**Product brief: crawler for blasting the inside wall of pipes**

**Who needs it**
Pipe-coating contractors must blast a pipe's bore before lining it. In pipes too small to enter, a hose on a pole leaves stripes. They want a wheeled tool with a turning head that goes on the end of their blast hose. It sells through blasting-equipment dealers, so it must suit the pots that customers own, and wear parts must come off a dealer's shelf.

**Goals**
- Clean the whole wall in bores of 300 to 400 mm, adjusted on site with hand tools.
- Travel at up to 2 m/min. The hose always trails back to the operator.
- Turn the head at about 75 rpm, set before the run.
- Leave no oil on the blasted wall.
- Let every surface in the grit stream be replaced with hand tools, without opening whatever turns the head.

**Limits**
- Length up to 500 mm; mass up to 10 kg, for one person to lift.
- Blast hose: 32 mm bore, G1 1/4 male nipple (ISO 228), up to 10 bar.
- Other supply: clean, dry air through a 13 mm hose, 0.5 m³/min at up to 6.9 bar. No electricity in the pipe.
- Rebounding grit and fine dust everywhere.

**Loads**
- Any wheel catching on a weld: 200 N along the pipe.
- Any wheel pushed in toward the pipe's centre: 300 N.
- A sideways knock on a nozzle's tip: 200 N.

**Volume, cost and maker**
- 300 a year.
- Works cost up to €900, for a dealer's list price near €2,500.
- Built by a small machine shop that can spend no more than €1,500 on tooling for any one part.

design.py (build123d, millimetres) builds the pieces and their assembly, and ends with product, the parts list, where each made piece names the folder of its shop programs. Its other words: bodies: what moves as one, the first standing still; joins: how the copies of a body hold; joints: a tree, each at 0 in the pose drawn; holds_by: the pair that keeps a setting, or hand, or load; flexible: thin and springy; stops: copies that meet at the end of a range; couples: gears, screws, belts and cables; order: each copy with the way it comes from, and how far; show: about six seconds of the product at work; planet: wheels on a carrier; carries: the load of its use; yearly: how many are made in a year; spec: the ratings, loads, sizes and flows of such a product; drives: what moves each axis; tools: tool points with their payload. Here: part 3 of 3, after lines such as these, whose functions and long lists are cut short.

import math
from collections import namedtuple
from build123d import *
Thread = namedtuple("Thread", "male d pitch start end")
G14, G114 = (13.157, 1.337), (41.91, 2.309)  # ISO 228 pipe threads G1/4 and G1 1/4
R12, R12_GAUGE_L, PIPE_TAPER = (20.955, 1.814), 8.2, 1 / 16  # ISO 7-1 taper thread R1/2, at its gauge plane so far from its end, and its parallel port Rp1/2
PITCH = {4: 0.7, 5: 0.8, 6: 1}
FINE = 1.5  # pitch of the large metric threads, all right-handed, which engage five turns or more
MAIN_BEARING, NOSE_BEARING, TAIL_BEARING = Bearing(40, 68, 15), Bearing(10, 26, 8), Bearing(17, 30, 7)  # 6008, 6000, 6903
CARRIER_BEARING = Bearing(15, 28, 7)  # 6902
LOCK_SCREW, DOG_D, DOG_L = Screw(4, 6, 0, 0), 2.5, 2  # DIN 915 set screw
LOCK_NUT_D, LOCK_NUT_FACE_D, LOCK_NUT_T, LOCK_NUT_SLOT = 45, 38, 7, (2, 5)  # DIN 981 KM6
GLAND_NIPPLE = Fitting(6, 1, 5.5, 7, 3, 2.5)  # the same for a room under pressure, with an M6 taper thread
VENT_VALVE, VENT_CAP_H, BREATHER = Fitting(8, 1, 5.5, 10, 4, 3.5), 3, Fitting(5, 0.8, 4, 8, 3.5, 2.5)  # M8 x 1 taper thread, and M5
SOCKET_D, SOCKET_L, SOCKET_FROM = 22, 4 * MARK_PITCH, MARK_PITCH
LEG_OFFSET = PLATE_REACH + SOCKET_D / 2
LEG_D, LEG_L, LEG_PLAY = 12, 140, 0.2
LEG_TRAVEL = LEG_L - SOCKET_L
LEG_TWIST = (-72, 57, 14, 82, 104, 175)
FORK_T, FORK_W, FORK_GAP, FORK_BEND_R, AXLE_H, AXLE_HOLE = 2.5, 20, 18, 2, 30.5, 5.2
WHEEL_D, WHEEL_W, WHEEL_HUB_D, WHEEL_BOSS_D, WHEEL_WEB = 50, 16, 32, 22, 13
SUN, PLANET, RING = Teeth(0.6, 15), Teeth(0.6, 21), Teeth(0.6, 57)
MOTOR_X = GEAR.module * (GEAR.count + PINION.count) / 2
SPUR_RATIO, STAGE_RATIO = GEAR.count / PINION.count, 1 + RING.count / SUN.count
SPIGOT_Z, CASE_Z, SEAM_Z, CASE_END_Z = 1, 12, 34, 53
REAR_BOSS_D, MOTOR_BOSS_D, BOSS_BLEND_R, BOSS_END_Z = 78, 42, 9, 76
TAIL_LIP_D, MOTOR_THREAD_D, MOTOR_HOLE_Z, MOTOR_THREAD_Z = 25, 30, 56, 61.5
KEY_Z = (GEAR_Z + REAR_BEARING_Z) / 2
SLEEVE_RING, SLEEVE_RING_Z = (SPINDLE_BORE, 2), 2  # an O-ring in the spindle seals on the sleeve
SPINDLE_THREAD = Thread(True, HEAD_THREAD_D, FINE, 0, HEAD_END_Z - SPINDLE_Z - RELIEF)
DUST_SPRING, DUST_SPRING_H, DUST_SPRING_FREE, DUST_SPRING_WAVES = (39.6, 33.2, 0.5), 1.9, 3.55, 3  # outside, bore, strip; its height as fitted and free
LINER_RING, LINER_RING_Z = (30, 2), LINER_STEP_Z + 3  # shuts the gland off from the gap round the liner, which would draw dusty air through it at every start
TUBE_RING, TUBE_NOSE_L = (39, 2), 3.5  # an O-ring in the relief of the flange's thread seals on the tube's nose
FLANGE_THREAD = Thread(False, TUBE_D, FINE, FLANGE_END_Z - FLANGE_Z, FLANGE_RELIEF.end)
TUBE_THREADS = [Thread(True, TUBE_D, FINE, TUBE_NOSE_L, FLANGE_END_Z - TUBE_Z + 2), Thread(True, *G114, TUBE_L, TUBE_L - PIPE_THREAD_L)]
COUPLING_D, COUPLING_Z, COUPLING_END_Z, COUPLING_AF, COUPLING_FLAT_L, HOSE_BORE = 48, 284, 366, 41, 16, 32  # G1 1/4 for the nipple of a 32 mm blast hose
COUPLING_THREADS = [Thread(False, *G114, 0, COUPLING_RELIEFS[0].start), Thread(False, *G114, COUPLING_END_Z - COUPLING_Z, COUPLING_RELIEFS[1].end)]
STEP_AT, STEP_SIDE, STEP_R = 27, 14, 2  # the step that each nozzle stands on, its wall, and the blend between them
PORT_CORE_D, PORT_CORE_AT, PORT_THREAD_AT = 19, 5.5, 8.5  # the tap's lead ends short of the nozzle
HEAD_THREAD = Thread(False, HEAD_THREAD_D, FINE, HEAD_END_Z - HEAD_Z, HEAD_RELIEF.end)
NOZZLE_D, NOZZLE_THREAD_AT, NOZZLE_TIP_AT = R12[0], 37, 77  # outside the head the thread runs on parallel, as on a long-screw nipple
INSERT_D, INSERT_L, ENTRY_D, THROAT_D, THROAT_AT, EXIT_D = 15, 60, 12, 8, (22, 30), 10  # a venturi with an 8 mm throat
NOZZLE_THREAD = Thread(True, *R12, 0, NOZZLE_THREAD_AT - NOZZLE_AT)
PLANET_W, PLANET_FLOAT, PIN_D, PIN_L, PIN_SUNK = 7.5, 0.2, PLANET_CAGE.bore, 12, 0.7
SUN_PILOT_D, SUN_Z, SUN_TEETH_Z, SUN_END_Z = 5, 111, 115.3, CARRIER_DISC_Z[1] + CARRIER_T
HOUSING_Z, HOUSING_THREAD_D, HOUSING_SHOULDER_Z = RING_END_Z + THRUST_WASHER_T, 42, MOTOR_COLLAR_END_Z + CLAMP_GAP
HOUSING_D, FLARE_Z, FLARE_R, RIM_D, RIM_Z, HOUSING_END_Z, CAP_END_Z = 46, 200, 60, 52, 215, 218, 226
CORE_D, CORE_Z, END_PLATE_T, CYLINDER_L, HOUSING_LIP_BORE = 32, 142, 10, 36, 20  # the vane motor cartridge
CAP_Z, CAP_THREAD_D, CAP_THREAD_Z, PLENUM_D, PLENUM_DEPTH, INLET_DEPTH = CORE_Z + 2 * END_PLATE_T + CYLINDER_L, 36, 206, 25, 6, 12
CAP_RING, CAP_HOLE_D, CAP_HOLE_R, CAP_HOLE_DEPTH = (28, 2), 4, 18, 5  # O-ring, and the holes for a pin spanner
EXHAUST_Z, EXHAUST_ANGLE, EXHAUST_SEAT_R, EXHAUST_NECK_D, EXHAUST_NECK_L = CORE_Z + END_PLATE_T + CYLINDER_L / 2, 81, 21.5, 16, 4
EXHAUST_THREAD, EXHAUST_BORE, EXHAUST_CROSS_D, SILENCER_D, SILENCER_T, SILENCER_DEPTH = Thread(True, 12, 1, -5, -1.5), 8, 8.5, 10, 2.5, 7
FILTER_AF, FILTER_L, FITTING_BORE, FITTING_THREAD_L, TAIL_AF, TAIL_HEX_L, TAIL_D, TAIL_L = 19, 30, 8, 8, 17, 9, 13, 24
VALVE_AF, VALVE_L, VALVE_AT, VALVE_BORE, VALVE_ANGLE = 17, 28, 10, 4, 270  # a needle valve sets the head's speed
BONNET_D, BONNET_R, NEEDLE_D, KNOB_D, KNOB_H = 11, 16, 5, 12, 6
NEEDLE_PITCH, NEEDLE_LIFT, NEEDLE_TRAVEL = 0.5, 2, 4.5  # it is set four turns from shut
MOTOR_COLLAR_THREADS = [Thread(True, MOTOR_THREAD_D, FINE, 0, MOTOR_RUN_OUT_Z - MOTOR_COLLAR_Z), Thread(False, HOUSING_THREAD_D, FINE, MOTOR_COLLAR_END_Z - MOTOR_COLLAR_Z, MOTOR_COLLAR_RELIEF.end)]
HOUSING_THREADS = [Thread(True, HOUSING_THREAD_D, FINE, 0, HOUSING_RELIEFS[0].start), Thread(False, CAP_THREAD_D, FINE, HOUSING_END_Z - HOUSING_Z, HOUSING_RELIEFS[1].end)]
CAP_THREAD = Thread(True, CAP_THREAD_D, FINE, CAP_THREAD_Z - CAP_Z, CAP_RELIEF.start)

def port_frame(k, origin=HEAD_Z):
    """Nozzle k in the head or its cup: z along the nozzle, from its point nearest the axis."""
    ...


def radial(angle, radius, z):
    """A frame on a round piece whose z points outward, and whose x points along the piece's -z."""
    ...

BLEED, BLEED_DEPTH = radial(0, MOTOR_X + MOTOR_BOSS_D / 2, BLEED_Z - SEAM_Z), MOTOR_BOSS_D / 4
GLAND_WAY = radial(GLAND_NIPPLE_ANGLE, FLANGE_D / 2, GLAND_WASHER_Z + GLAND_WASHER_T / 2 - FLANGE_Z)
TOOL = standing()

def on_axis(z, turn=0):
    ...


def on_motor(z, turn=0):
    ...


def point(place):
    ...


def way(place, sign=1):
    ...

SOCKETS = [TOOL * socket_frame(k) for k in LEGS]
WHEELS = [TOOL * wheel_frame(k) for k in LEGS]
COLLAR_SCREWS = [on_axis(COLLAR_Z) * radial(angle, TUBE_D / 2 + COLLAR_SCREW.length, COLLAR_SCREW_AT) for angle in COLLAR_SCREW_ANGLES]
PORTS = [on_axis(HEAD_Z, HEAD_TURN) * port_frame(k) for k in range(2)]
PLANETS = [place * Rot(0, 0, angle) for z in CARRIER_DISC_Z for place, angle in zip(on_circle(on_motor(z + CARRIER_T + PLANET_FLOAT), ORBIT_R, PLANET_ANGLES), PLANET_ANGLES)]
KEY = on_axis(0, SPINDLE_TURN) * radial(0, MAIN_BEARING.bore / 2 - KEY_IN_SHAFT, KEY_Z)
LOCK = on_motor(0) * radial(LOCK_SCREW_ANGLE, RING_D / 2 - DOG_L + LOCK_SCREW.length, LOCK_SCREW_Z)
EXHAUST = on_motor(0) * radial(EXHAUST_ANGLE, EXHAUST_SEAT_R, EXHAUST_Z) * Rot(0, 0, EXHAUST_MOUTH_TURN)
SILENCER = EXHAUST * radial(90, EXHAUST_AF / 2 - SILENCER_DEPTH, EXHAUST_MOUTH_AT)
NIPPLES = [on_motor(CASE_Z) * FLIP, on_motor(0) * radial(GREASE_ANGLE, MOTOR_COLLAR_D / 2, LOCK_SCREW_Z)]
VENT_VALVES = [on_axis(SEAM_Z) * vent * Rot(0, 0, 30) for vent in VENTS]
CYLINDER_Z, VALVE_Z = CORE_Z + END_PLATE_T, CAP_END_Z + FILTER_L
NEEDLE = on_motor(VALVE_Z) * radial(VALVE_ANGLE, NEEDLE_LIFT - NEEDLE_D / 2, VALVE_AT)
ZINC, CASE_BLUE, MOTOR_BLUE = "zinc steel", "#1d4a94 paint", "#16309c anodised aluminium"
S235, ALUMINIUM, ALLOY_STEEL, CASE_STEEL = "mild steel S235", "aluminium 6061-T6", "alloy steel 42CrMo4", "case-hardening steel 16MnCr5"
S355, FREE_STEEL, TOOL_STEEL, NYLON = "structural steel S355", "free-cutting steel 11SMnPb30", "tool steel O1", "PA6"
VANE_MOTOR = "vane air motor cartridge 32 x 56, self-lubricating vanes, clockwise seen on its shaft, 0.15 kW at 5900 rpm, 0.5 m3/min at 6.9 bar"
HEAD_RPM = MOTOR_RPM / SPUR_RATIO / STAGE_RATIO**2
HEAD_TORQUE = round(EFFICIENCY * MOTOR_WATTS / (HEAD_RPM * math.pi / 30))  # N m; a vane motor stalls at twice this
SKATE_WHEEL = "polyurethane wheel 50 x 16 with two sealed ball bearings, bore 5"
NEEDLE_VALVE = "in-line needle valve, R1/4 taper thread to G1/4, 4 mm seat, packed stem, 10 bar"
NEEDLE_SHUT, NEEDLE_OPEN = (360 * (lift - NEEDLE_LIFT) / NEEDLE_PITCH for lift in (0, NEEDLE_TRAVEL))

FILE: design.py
REARWARD, FORWARD = way(TOOL), way(TOOL, -1)


def listed(thread, frame=Location()):
    return {"male": thread.male, "d": thread.d, "pitch": thread.pitch, "from": point(frame * Pos(0, 0, thread.start)), "to": point(frame * Pos(0, 0, thread.end))}


def made(name, material, finish, *threads):
    entry = {"folder": name.lower().replace(" ", "_"), "material": material, "finish": finish}
    return {name: entry | ({"threads": list(threads)} if threads else {})}


def bought(name, material, finish, grams, *threads):
    return {"bought": name, "material": material, "finish": finish, "grams": grams} | ({"threads": list(threads)} if threads else {})


def bought_bearing(name, kind, bearing, *grams):
    sold_as = "{} C3, {} x {} x {}".format(kind, *bearing)
    return {f"{name} {ring}": bought(sold_as, "bearing steel", "steel", g) for ring, g in zip(("inner", "outer"), grams)}


def bought_fitting(name, material, grams, fitting):
    return bought(name, material, material, grams, listed(Thread(True, fitting.d, fitting.pitch, 0, -fitting.length)))


def copies(name, *numbers):
    return [f"{name}-{n}" for n in numbers]


def put(names, direction, travel):
    return {"put": [names] if isinstance(names, str) else names, "from": direction, "travel": travel}


def first(name):
    return {"put": [name]}


def hinge(name, on, moves, place):
    return {"name": name, "type": "hinge", "on": on, "moves": moves, "at": point(place), "axis": way(place)}


def rings(name, n=1):
    return [f"{name} inner-{n}", f"{name} outer-{n}"]


def row_of_legs(*numbers):
    """The sockets are welded to the plate; after plating the legs go in and are clamped."""
    return [*[put(f"Socket-{n}", way(SOCKETS[n - 1] * Rot(0, 90, 0)), 20) for n in numbers], *[put(f"@leg {n}", way(SOCKETS[n - 1]), 35) for n in numbers],
            put([f"Leg bolt-{2 * n - k}" for n in numbers for k in (1, 0)], REARWARD, 20)]


def leg_joint(n):
    """The tail of a rear leg passes only when the next leg is drawn in too."""
    joint = hinge(f"leg {n}", "frame", f"leg {n}", SOCKETS[n - 1] * Pos(0, 0, SOCKET_L / 2))
    joint |= {"type": "turn-slide", "range": [-LEG_TRAVEL, 0], "comes_out": True, "lifted": True, "holds_by": [f"Leg bolt-{2 * n}", f"Leg-{n}"]}
    return joint | ({"after": {f"leg {4 + (n + 1) % 3}.slide": -LEG_TRAVEL / 2}} if n > 3 else {})


def slide_for(pipe_d, n):
    """How far leg n goes in from its outer end, so that its wheel runs on a pipe of this bore."""
    tread = math.sqrt((pipe_d / 2 - WHEEL_W / 2) ** 2 - LEG_OFFSET**2)
    tail = SOCKET_FROM if n <= 3 else -SOCKET_FROM - SOCKET_L
    return round(tread - (tail + LEG_L + AXLE_H + (WHEEL_D - WHEEL_W) / 2), 1)


SIX = range(1, 7)
MOTOR_CORE = ["Motor cylinder-1", "Motor front plate-1", "Motor rear plate-1", "Motor rotor-1", *copies("Motor vane", 1, 2, 3, 4), *rings("Rotor front"), *rings("Rotor rear")]

product = {
    "name": "Internal pipe blasting tool with air-driven twin-nozzle head",
    "yearly": 300,
    "pieces": {
        **made("Gearbox front", ALUMINIUM, CASE_BLUE),
        **made("Gearbox back", ALUMINIUM, CASE_BLUE, listed(Thread(False, MOTOR_THREAD_D, FINE, BOSS_END_Z, MOTOR_THREAD_Z), Pos(MOTOR_X, 0, -SEAM_Z))),
        **made("Spindle", ALLOY_STEEL, "steel", listed(SPINDLE_THREAD)),
        **made("Wear sleeve", ALLOY_STEEL, "steel"),
        **made("Gear", ALLOY_STEEL, "steel"),
        **made("Pinion", CASE_STEEL, "steel"),
        **made("Front felt", "felt", "grey felt"),
        **made("Rear felt", "felt", "grey felt"),
        **made("Felt washer", S235, "steel"),
        **made("Gland washer", S235, "steel"),
        **made("Dust washer", "leather", "brown leather"),
        **made("Spring plate", "spring steel", "steel"),
        **made("Tube flange", ALUMINIUM, "aluminium", listed(FLANGE_THREAD)),
        **made("Abrasive tube", S235, ZINC, *map(listed, TUBE_THREADS)),
        **made("Tube liner", NYLON, "white plastic"),
        **made("Coupling gasket", "rubber NR", "black rubber"),
        **made("Hose coupling", ALUMINIUM, "#8f6b42 anodised aluminium", *map(listed, COUPLING_THREADS)),
        **made("Head gasket", "rubber NR", "black rubber"),
        **made("Head", NYLON, "#e9edf7 plastic", listed(HEAD_THREAD), *(listed(Thread(False, *R12, STEP_AT, PORT_THREAD_AT), port_frame(k)) for k in range(2))),
        **made("Wear cup", TOOL_STEEL, "steel"),
        **made("Nozzle", FREE_STEEL, ZINC, listed(NOZZLE_THREAD)),
        **made("Spline shaft", ALLOY_STEEL, "steel"),
        **made("Motor collar", ALUMINIUM, "#1b56c4 anodised aluminium", *map(listed, MOTOR_COLLAR_THREADS)),
        **made("Guide collar", FREE_STEEL, "steel"),
        **made("Output carrier", ALLOY_STEEL, "steel"),
        **made("Input carrier", ALLOY_STEEL, "steel"),
        **made("Ring gear", ALLOY_STEEL, "steel"),
        **made("Planet", CASE_STEEL, "steel"),
        **made("Sun gear", CASE_STEEL, "steel"),
        **made("Thrust washer", "spring steel", "steel"),
        **made("Stage washer", "spring steel", "steel"),
        **made("Bearing washer", "spring steel", "steel"),
        **made("Motor housing", ALUMINIUM, MOTOR_BLUE, *map(listed, HOUSING_THREADS),
               listed(Thread(False, EXHAUST_THREAD.d, EXHAUST_THREAD.pitch, EXHAUST_SEAT_R, CORE_D / 2), radial(0, 0, EXHAUST_Z - HOUSING_Z))),
        **made("Motor cap", ALUMINIUM, MOTOR_BLUE, listed(CAP_THREAD), listed(Thread(False, *G14, 0, -INLET_DEPTH), Pos(0, 0, CAP_END_Z - CAP_Z))),
        **made("Exhaust cap", ALUMINIUM, MOTOR_BLUE, listed(EXHAUST_THREAD)),
        **made("Front plate", S355, ZINC),
        **made("Rear plate", S355, ZINC),
        **made("Tube collar", S235, ZINC),
        **made("Socket", S355, ZINC),
        **made("Leg", S355, ZINC),
        **made("Fork", S235, ZINC),
        "Nozzle insert": bought("boron carbide venturi nozzle insert 15 x 60, throat 8", "boron carbide", "dark grey ceramic", 16),
        "Wheel": bought(SKATE_WHEEL, "TPU", "black rubber", 32),
        "Wheel sleeve": bought(SKATE_WHEEL, "steel", "steel", 5),
        "Motor cylinder": bought(VANE_MOTOR, "hardened steel", "ground steel", 83),
        "Motor front plate": bought(VANE_MOTOR, "hardened steel", "ground steel", 38),
        "Motor rear plate": bought(VANE_MOTOR, "hardened steel", "ground steel", 52),
        "Motor rotor": bought(VANE_MOTOR, "hardened steel", "ground steel", 108),
        "Motor vane": bought(VANE_MOTOR, "phenolic laminate", "brown plastic", 0.6),
        "Rotor front inner": bought(VANE_MOTOR, "bearing steel", "steel", 3),
        "Rotor front outer": bought(VANE_MOTOR, "bearing steel", "steel", 8),
        "Rotor rear inner": bought(VANE_MOTOR, "bearing steel", "steel", 1),
        "Rotor rear outer": bought(VANE_MOTOR, "bearing steel", "steel", 4),
        "Silencer": bought("wire gauze silencer disc 10 x 2.5, 35% open, with press-in rim", "stainless steel", "stainless steel", 1),
        "Air filter": bought("in-line air filter, R1/4 taper thread, 40 micron brass element, 10 bar", "brass", "brass", 55,
                             listed(Thread(True, *G14, 0, -FITTING_THREAD_L)), listed(Thread(False, *G14, FILTER_L, FILTER_L - FITTING_THREAD_L - 2))),
        "Valve body": bought(NEEDLE_VALVE, "brass", "brass", 55, listed(Thread(True, *G14, 0, -FITTING_THREAD_L)), listed(Thread(False, *G14, VALVE_L, VALVE_L - FITTING_THREAD_L - 2)),
                             listed(Thread(False, NEEDLE_D, NEEDLE_PITCH, BONNET_R, VALVE_AF / 2), radial(0, 0, VALVE_AT))),
        "Valve needle": bought(NEEDLE_VALVE, "brass", "brass", 9, listed(Thread(True, NEEDLE_D, NEEDLE_PITCH, NEEDLE_D, BONNET_R + NEEDLE_D / 2))),
        "Hose swivel": bought("swivel hose tail, R1/4 taper thread, for 13 mm air hose", "brass", "brass", 35, listed(Thread(True, *G14, 0, -FITTING_THREAD_L))),
        **bought_bearing("Main bearing", "sealed ball bearing 6008-2RS", MAIN_BEARING, 65, 125),
        **bought_bearing("Nose bearing", "open ball bearing 6000", NOSE_BEARING, 6, 13),
        **bought_bearing("Tail bearing", "open ball bearing 6903", TAIL_BEARING, 6, 12),
        **bought_bearing("Carrier bearing", "open ball bearing 6902", CARRIER_BEARING, 5, 11),
        "Needle cage": bought("needle roller cage K4x7x7 TN, 4 x 7 x 7", "bearing steel", "steel", 0.7),
        "Motor lock nut": bought("slotted lock nut KM6, M30 x 1.5, 45 x 7, DIN 981", ZINC, ZINC, 43, listed(Thread(False, MOTOR_THREAD_D, FINE, 0, LOCK_NUT_T))),
        "Grease nipple": bought("funnel grease nipple DIN 3405 A, drive-in shank 6, brass", "brass", "brass", 1.3),

        "Gland nipple": bought_fitting("funnel grease nipple DIN 3405 A, M6 taper thread, brass", "brass", 2, GLAND_NIPPLE),
        "Vent valve": bought_fitting("relief vent with sprung cap, M8 x 1 taper thread, opens outward at 0.2 bar, brass", "brass", 6, VENT_VALVE),
        "Breather": bought_fitting("flat breather M5, 40 micron sintered bronze disc in a brass body", "brass", 2, BREATHER),
        "Dust spring": bought(f"wave spring washer 39.6 x 33.2 x 0.5, {DUST_SPRING_FREE} high when free, 70 N at {DUST_SPRING_H}", "spring steel", "bright steel", 1.4) | {"flexible": True},
        "Spindle circlip": bought("shaft circlip DIN 471 40 x 1.75, groove 37.5 x 1.85", "spring steel", "blackened spring steel", 6) | {"flexible": True},
        "Pinion circlip": bought("shaft circlip DIN 471 10 x 1, groove 9.6 x 1.1", "spring steel", "blackened spring steel", 0.4) | {"flexible": True},
        "Carrier circlip": bought("shaft circlip DIN 471 15 x 1, groove 14.3 x 1.1", "spring steel", "blackened spring steel", 0.7) | {"flexible": True},
        "Key": bought("parallel key DIN6885 A 6 x 6 x 14, steel C45", "steel C45", "bright steel", 3.6),
        "Lip seal": bought("pressure-rated rotary shaft seal 35 x 52 x 7, nbr, 10 bar", "rubber", "black rubber", 18),
        "Guard seal": bought("rotary shaft seal 35 x 42 x 4, nbr", "rubber", "black rubber", 3),
        "Sleeve O-ring": {"bought": "ORING {}x{}".format(*SLEEVE_RING)},
        "Tube O-ring": {"bought": "ORING {}x{}".format(*TUBE_RING)},
        "Liner O-ring": {"bought": "ORING {}x{}".format(*LINER_RING)},
        "Cap O-ring": {"bought": "ORING {}x{}".format(*CAP_RING)},
        "Dowel": bought("hardened dowel pin 5 m6 x 16, steel, ISO 8734", "hardened steel, 60 HRC", "ground steel", 2.5),
        "Planet pin": bought("hardened dowel pin 4 m6 x 12, steel, ISO 8734", "hardened steel, 60 HRC", "ground steel", 1.2),
        "Case screw": {"bought": "ISO4762 M5x25"},
        "Flange screw": {"bought": "ISO4762 M5x20"},
        "Plate screw": {"bought": "ISO4762 M4x14", "finish": ZINC},
        "Plate washer": {"bought": "ISO7089 M4", "finish": ZINC},
        "Spring washer": bought("spring lock washer M4, DIN 127 B, 4.1 x 7.6 x 0.9", ZINC, ZINC, 0.2),
        "Lock screw": bought("set screw with dog point DIN 915 M4 x 6, dog 2.5 x 2, 45H", "hardened steel", "steel", 0.3, listed(Thread(True, LOCK_SCREW.d, PITCH[LOCK_SCREW.d], 0, DOG_L - LOCK_SCREW.length))),
        "Collar screw": {"bought": "ISO4026 M6x6"},
        "Leg bolt": {"bought": "ISO4017 M6x16", "finish": ZINC},
        "Axle bolt": {"bought": "ISO4017 M5x30", "finish": ZINC},
        "Axle nut": {"bought": "ISO7040 M5", "finish": ZINC},
    },
    "bodies": {
        "frame": ["Gearbox front-1"],
        "head": ["Spindle-1", "Wear sleeve-1", "Sleeve O-ring-1", "Key-1", "Gear-1", "Spindle circlip-1", "Head gasket-1", "Head-1", "Wear cup-1",
                 *(f"{name}-{n}" for name in ("Main bearing inner", "Nozzle", "Nozzle insert") for n in (1, 2))],
        "pinion": ["Pinion-1", "Nose bearing inner-1", "Tail bearing inner-1", "Pinion circlip-1", "Spline shaft-1", "Output carrier-1", "Carrier circlip-1",
                   *copies("Carrier bearing inner", 1, 2), *copies("Planet pin", 1, 2, 3)],
        "carrier": ["Sun gear-1", "Input carrier-1", "Stage washer-1", *copies("Planet pin", 4, 5, 6)],
        "rotor": ["Motor rotor-1", "Rotor front inner-1", "Rotor rear inner-1", *copies("Motor vane", 1, 2, 3, 4)],
        "needle": ["Valve needle-1"],
        **{f"planet {n}": [f"Planet-{n}", f"Needle cage-{n}"] for n in SIX},
        **{f"leg {n}": [f"{name}-{n}" for name in ("Leg", "Fork", "Wheel sleeve", "Axle bolt", "Axle nut")] for n in SIX},
        **{f"wheel {n}": [f"Wheel-{n}"] for n in SIX},
    },
    "joins": [
        # MIG fillet welds of 3, made in a jig before plating; their beads are not drawn
        *[[f"Socket-{n}", "Front plate-1" if n <= 3 else "Rear plate-1", "weld"] for n in SIX],
        *[[f"Fork-{n}", f"Leg-{n}", "weld"] for n in SIX],
        ["Tube collar-1", "Rear plate-1", "weld"],
        *[[f"Nozzle insert-{n}", f"Nozzle-{n}", "glue"] for n in (1, 2)],
        # anaerobic sealant on the seam and on both ends of the tube, and medium threadlocker on the motor; hand tools undo them all
        ["Gearbox back-1", "Gearbox front-1", "glue"],
        ["Abrasive tube-1", "Tube flange-1", "glue"],
        ["Hose coupling-1", "Abrasive tube-1", "glue"],
        ["Motor collar-1", "Gearbox back-1", "glue"],
        ["Lock screw-1", "Motor collar-1", "glue"],
        *[[f"Dowel-{n}", "Gearbox front-1", "press"] for n in (1, 2)],
        *[[f"Main bearing inner-{n}", "Spindle-1", "press"] for n in (1, 2)],
        *[[f"Carrier bearing inner-{n}", "Output carrier-1", "press"] for n in (1, 2)],
        *[[f"Planet pin-{n}", "Output carrier-1" if n <= 3 else "Input carrier-1", "press"] for n in SIX],
        ["Nose bearing inner-1", "Pinion-1", "press"],
        ["Tail bearing inner-1", "Pinion-1", "press"],
        # shrunk in, with the aluminium at 80 C, so that no force goes through the balls
        ["Main bearing outer-1", "Gearbox front-1", "press"],
        # the cartridge comes with these four rings fitted
        *[[f"Rotor {end} inner-1", "Motor rotor-1", "press"] for end in ("front", "rear")],
        *[[f"Rotor {end} outer-1", f"Motor {end} plate-1", "press"] for end in ("front", "rear")],
        ["Lip seal-1", "Tube flange-1", "press"],
        ["Guard seal-1", "Gearbox back-1", "press"],
        ["Grease nipple-1", "Gearbox front-1", "press"],
        ["Grease nipple-2", "Motor collar-1", "press"],
        ["Silencer-1", "Exhaust cap-1", "press"],
        ["Coupling gasket-1", "Hose coupling-1", "snap"],
    ],
    "joints": [
        hinge("head", "frame", "head", on_axis(KEY_Z)),
        hinge("pinion", "frame", "pinion", on_motor(KEY_Z)),
        hinge("carrier", "frame", "carrier", on_motor(SUN_TEETH_Z)),
        hinge("rotor", "frame", "rotor", on_motor(EXHAUST_Z)),
        *[hinge(f"planet {n}", "pinion" if n <= 3 else "carrier", f"planet {n}", place * Pos(0, 0, PLANET_W / 2)) for n, place in zip(SIX, PLANETS)],
        hinge("needle", "frame", "needle", NEEDLE) | {"type": "screw", "pitch": NEEDLE_PITCH, "range": [NEEDLE_SHUT, NEEDLE_OPEN], "holds_by": ["Valve needle-1", "Valve body-1"]},
        *map(leg_joint, SIX),
        *[hinge(f"wheel {n}", f"leg {n}", f"wheel {n}", place) for n, place in zip(SIX, WHEELS)],
    ],
    "stops": [{"joint": f"leg {n}.slide", "at": -LEG_TRAVEL, "between": [f"Fork-{n}", f"Socket-{n}"]} for n in SIX],
    "couples": [
        {"follows": "pinion", "drive": "head", "ratio": -SPUR_RATIO, "between": ["Pinion-1", "Gear-1"]},
        {"follows": "carrier", "drive": "pinion", "ratio": STAGE_RATIO, "between": ["Sun gear-1", "Planet-1"], "planet": True},
        {"follows": "rotor", "drive": "carrier", "ratio": STAGE_RATIO, "between": ["Motor rotor-1", "Planet-4"], "planet": True},
        *[{"follows": f"planet {n}", "drive": "pinion" if n <= 3 else "carrier", "ratio": -RING.count / PLANET.count, "between": [f"Planet-{n}", "Ring gear-1"], "planet": True} for n in SIX],
    ],
    # Supplies: clean, dry motor air, 0.5 m3/min at up to 6.9 bar, from a regulator and ball valve at the pot through swivel, needle valve and filter to the vanes,
    # and out by the silencer. The head takes only 2 to 4 N m and would run at up to 140 rpm: the needle is set for 75 before the tool goes into the pipe.
    # The vanes run without oil, which would foul the blasted wall. Blast air and grit, up to 10 bar, go through liner, wear sleeve and wear cup to the nozzles' carbide.
    # Nothing is electric, and both hoses belong to the pot.
    # Seen from the front the head runs anticlockwise, so that drive and jets tighten it, and the motor's reaction tightens the motor.
    "drives": [{"joint": "head", "by": ["Motor cylinder-1", "Motor rotor-1"], "rated": HEAD_TORQUE, "peak": 2 * HEAD_TORQUE, "speed": round(6 * HEAD_RPM), "brake": False}],
    "tools": [{"on": "Nozzle-1", "at": point(PORTS[0] * Pos(0, 0, NOZZLE_TIP_AT)), "payload_kg": 0}],
    "carries": [{"on": ["Hose coupling-1"], "newtons": 50}],  # its share of the blast hose
    "spec": {
        "grams": 8000,
        "mates": [["Hose coupling-1", "G1 1/4"], ["Motor cap-1", "G1/4"]],
        "flows": [
            *[{"of": "air", "bar": 10, "in": point(on_axis(COUPLING_END_Z - 5)), "out": point(port * Pos(0, 0, NOZZLE_TIP_AT - 2)), "bore": THROAT_D} for port in PORTS],
            {"of": "air", "bar": 6.9, "in": point(on_motor(VALVE_Z + VALVE_L + TAIL_HEX_L + TAIL_L - 2)), "out": point(SILENCER * Pos(0, 0, SILENCER_DEPTH - 1)),
             "open": {"needle": NEEDLE_OPEN}, "shut": {"needle": NEEDLE_SHUT}},
        ],
        "loads": [
            {"joint": "head", "newton_metres": 2 * HEAD_TORQUE},
            {"on": "Spindle-1", "newtons": 1260, "way": FORWARD},  # the blast pressure's thrust
            {"in": "Abrasive tube-1", "bar": 10},
            {"in": "Head-1", "bar": 10},
            {"in": "Motor housing-1", "bar": 6.9},
            {"joint": "leg 2.slide", "newtons": 300},
            *[{"on": f"Wheel-{n}", "newtons": 200, "way": FORWARD, "at": point(WHEELS[n - 1])} for n in (1, 4)],  # a wheel catches on a weld while the hose is pulled
            {"on": "Nozzle-1", "newtons": 200, "way": way(PORTS[0] * Rot(90, 0, 0)), "at": point(PORTS[0] * Pos(0, 0, NOZZLE_TIP_AT))},
        ],
    },
    "order": [
        *[{"group": f"leg {n}", "steps": [first(f"Leg-{n}"), put(f"Fork-{n}", way(socket), 10), put([f"Wheel-{n}", f"Wheel sleeve-{n}"], way(socket), 40),
                                          put(f"Axle bolt-{n}", way(axle, -1), 35), put(f"Axle nut-{n}", way(axle), 15)]} for n, socket, axle in zip(SIX, SOCKETS, WHEELS)],
        {"group": "front bracket", "steps": [first("Front plate-1"), *row_of_legs(1, 2, 3)]},
        {"group": "rear bracket", "steps": [first("Rear plate-1"), put("Tube collar-1", REARWARD, 20), *row_of_legs(4, 5, 6)]},
        {"group": "spindle", "steps": [first("Spindle-1"), put("Sleeve O-ring-1", FORWARD, 40), put(rings("Main bearing", 1), REARWARD, 70), put("Key-1", way(KEY), 10), put("Gear-1", REARWARD, 55),
                                       put(rings("Main bearing", 2), REARWARD, 40), put("Spindle circlip-1", REARWARD, 25)]},
        {"group": "pinion", "steps": [first("Pinion-1"), put(rings("Nose bearing"), FORWARD, 15), put("Pinion circlip-1", FORWARD, 10)]},
        {"group": "output stage", "steps": [first("Output carrier-1"), put(copies("Planet pin", 1, 2, 3), REARWARD, 10), put("Bearing washer-1", FORWARD, 25),
                                            put(rings("Carrier bearing", 2), FORWARD, 25), put(rings("Carrier bearing", 1), FORWARD, 15), put("Carrier circlip-1", FORWARD, 10)]},
        {"group": "input stage", "steps": [first("Input carrier-1"), put(copies("Planet pin", 4, 5, 6), REARWARD, 10), put("Sun gear-1", FORWARD, 10), put("Stage washer-1", FORWARD, 20)]},
        {"group": "motor cap", "steps": [first("Motor cap-1"), put("Cap O-ring-1", FORWARD, 10)]},
        {"group": "vane motor", "steps": [first("Motor housing-1"), put(MOTOR_CORE, REARWARD, 95), put("@motor cap", REARWARD, 25)]},
        {"group": "motor", "steps": [first("Motor collar-1"), put("Grease nipple-2", way(NIPPLES[1]), 10), put("Guide collar-1", REARWARD, 70), put("@output stage", REARWARD, 65),
                                     put("Ring gear-1", REARWARD, 40), put("Lock screw-1", way(LOCK), 10), put(copies("Needle cage", 1, 2, 3), REARWARD, 40), put(copies("Planet", 1, 2, 3), REARWARD, 40),
                                     put("@input stage", REARWARD, 45), put(copies("Needle cage", 4, 5, 6), REARWARD, 25), put(copies("Planet", 4, 5, 6), REARWARD, 25),
                                     put("Thrust washer-1", REARWARD, 20), put("@vane motor", REARWARD, 25), put("Motor lock nut-1", FORWARD, 25)]},
        # the gland is packed with grease as it is built, and is greased again before each shift
        {"group": "tube", "steps": [first("Tube flange-1"), put("Gland nipple-1", way(on_axis(0) * GLAND_WAY), 10), put("Tube O-ring-1", REARWARD, 20), put("Abrasive tube-1", REARWARD, 20),
                                    put("Spring plate-2", FORWARD, 25), put("Dust spring-1", FORWARD, 25), put("Spring plate-1", FORWARD, 25), put("Dust washer-1", FORWARD, 20),
                                    put("Rear felt-1", FORWARD, 20), put("Gland washer-1", FORWARD, 15), put("Lip seal-1", FORWARD, 15)]},
        {"group": "liner", "steps": [first("Tube liner-1"), put("Liner O-ring-1", FORWARD, 25)]},
        {"group": "exhaust", "steps": [first("Exhaust cap-1"), put("Silencer-1", way(SILENCER), 10)]},
        *[{"group": f"nozzle {n}", "steps": [first(f"Nozzle-{n}"), put(f"Nozzle insert-{n}", way(port, -1), 60)]} for n, port in zip(SIX, PORTS)],
        {"group": "head", "steps": [first("Head-1"), put("Wear cup-1", REARWARD, 55), *[put(f"@nozzle {n}", way(port), 30) for n, port in zip(SIX, PORTS)], put("Head gasket-1", REARWARD, 20)]},
        first("Gearbox front-1"),
        put(copies("Dowel", 1, 2), REARWARD, 15),
        put("Front felt-1", REARWARD, 30),
        put("Felt washer-1", REARWARD, 30),
        put("@pinion", REARWARD, 25),
        put("@spindle", REARWARD, 90),
        # the gear cannot pass the tail bearing, which therefore follows it. It is pressed by its inner ring, with the pinion's nose on an anvil pin
        # that comes through the grease nipple's open hole and lifts the nose bearing off its seat's floor, so that no force goes through the balls
        put(rings("Tail bearing"), REARWARD, 15),
        put("Gearbox back-1", REARWARD, 50),
        put(copies("Case screw", *SIX), REARWARD, 35),
        put("Grease nipple-1", FORWARD, 10),
        *[put(f"Vent valve-{n}", way(place), 10) for n, place in zip(SIX, VENT_VALVES)],
        put("Breather-1", way(on_axis(0) * BLEED), 10),
        put("Guard seal-1", REARWARD, 15),
        put("Wear sleeve-1", REARWARD, 115),
        put("@tube", REARWARD, 20),
        put(copies("Flange screw", *SIX), REARWARD, 30),
        put("Spline shaft-1", REARWARD, 45),
        put("@motor", REARWARD, 45),
        put("@exhaust", way(EXHAUST), 15),
        put("Air filter-1", REARWARD, 15),
        put("@rear bracket", REARWARD, 100),
        *[put(f"Collar screw-{n}", way(place), 15) for n, place in zip(SIX, COLLAR_SCREWS)],
        put(["Valve body-1", "Valve needle-1"], REARWARD, 15),
        put("Hose swivel-1", REARWARD, 15),
        put("Hose coupling-1", REARWARD, 30),
        put("@liner", REARWARD, 290),
        put("Coupling gasket-1", REARWARD, 25),
        put("@front bracket", FORWARD, 45),
        put(copies("Plate washer", *SIX), FORWARD, 10),
        put(copies("Spring washer", *SIX), FORWARD, 10),
        put(copies("Plate screw", *SIX), FORWARD, 20),
        put("@head", FORWARD, 20),
    ],
    "show": [
        {"move": {f"leg {n}.turn": -twist for n, twist in zip(SIX, LEG_TWIST)}, "seconds": 1},
        {"move": {f"leg {n}.slide": slide_for(300, n) for n in SIX}, "seconds": 1.5},
        {"move": {"head": -1800, **{f"wheel {n}": -300 for n in SIX}}, "seconds": 4, "steady": True},
    ],
}
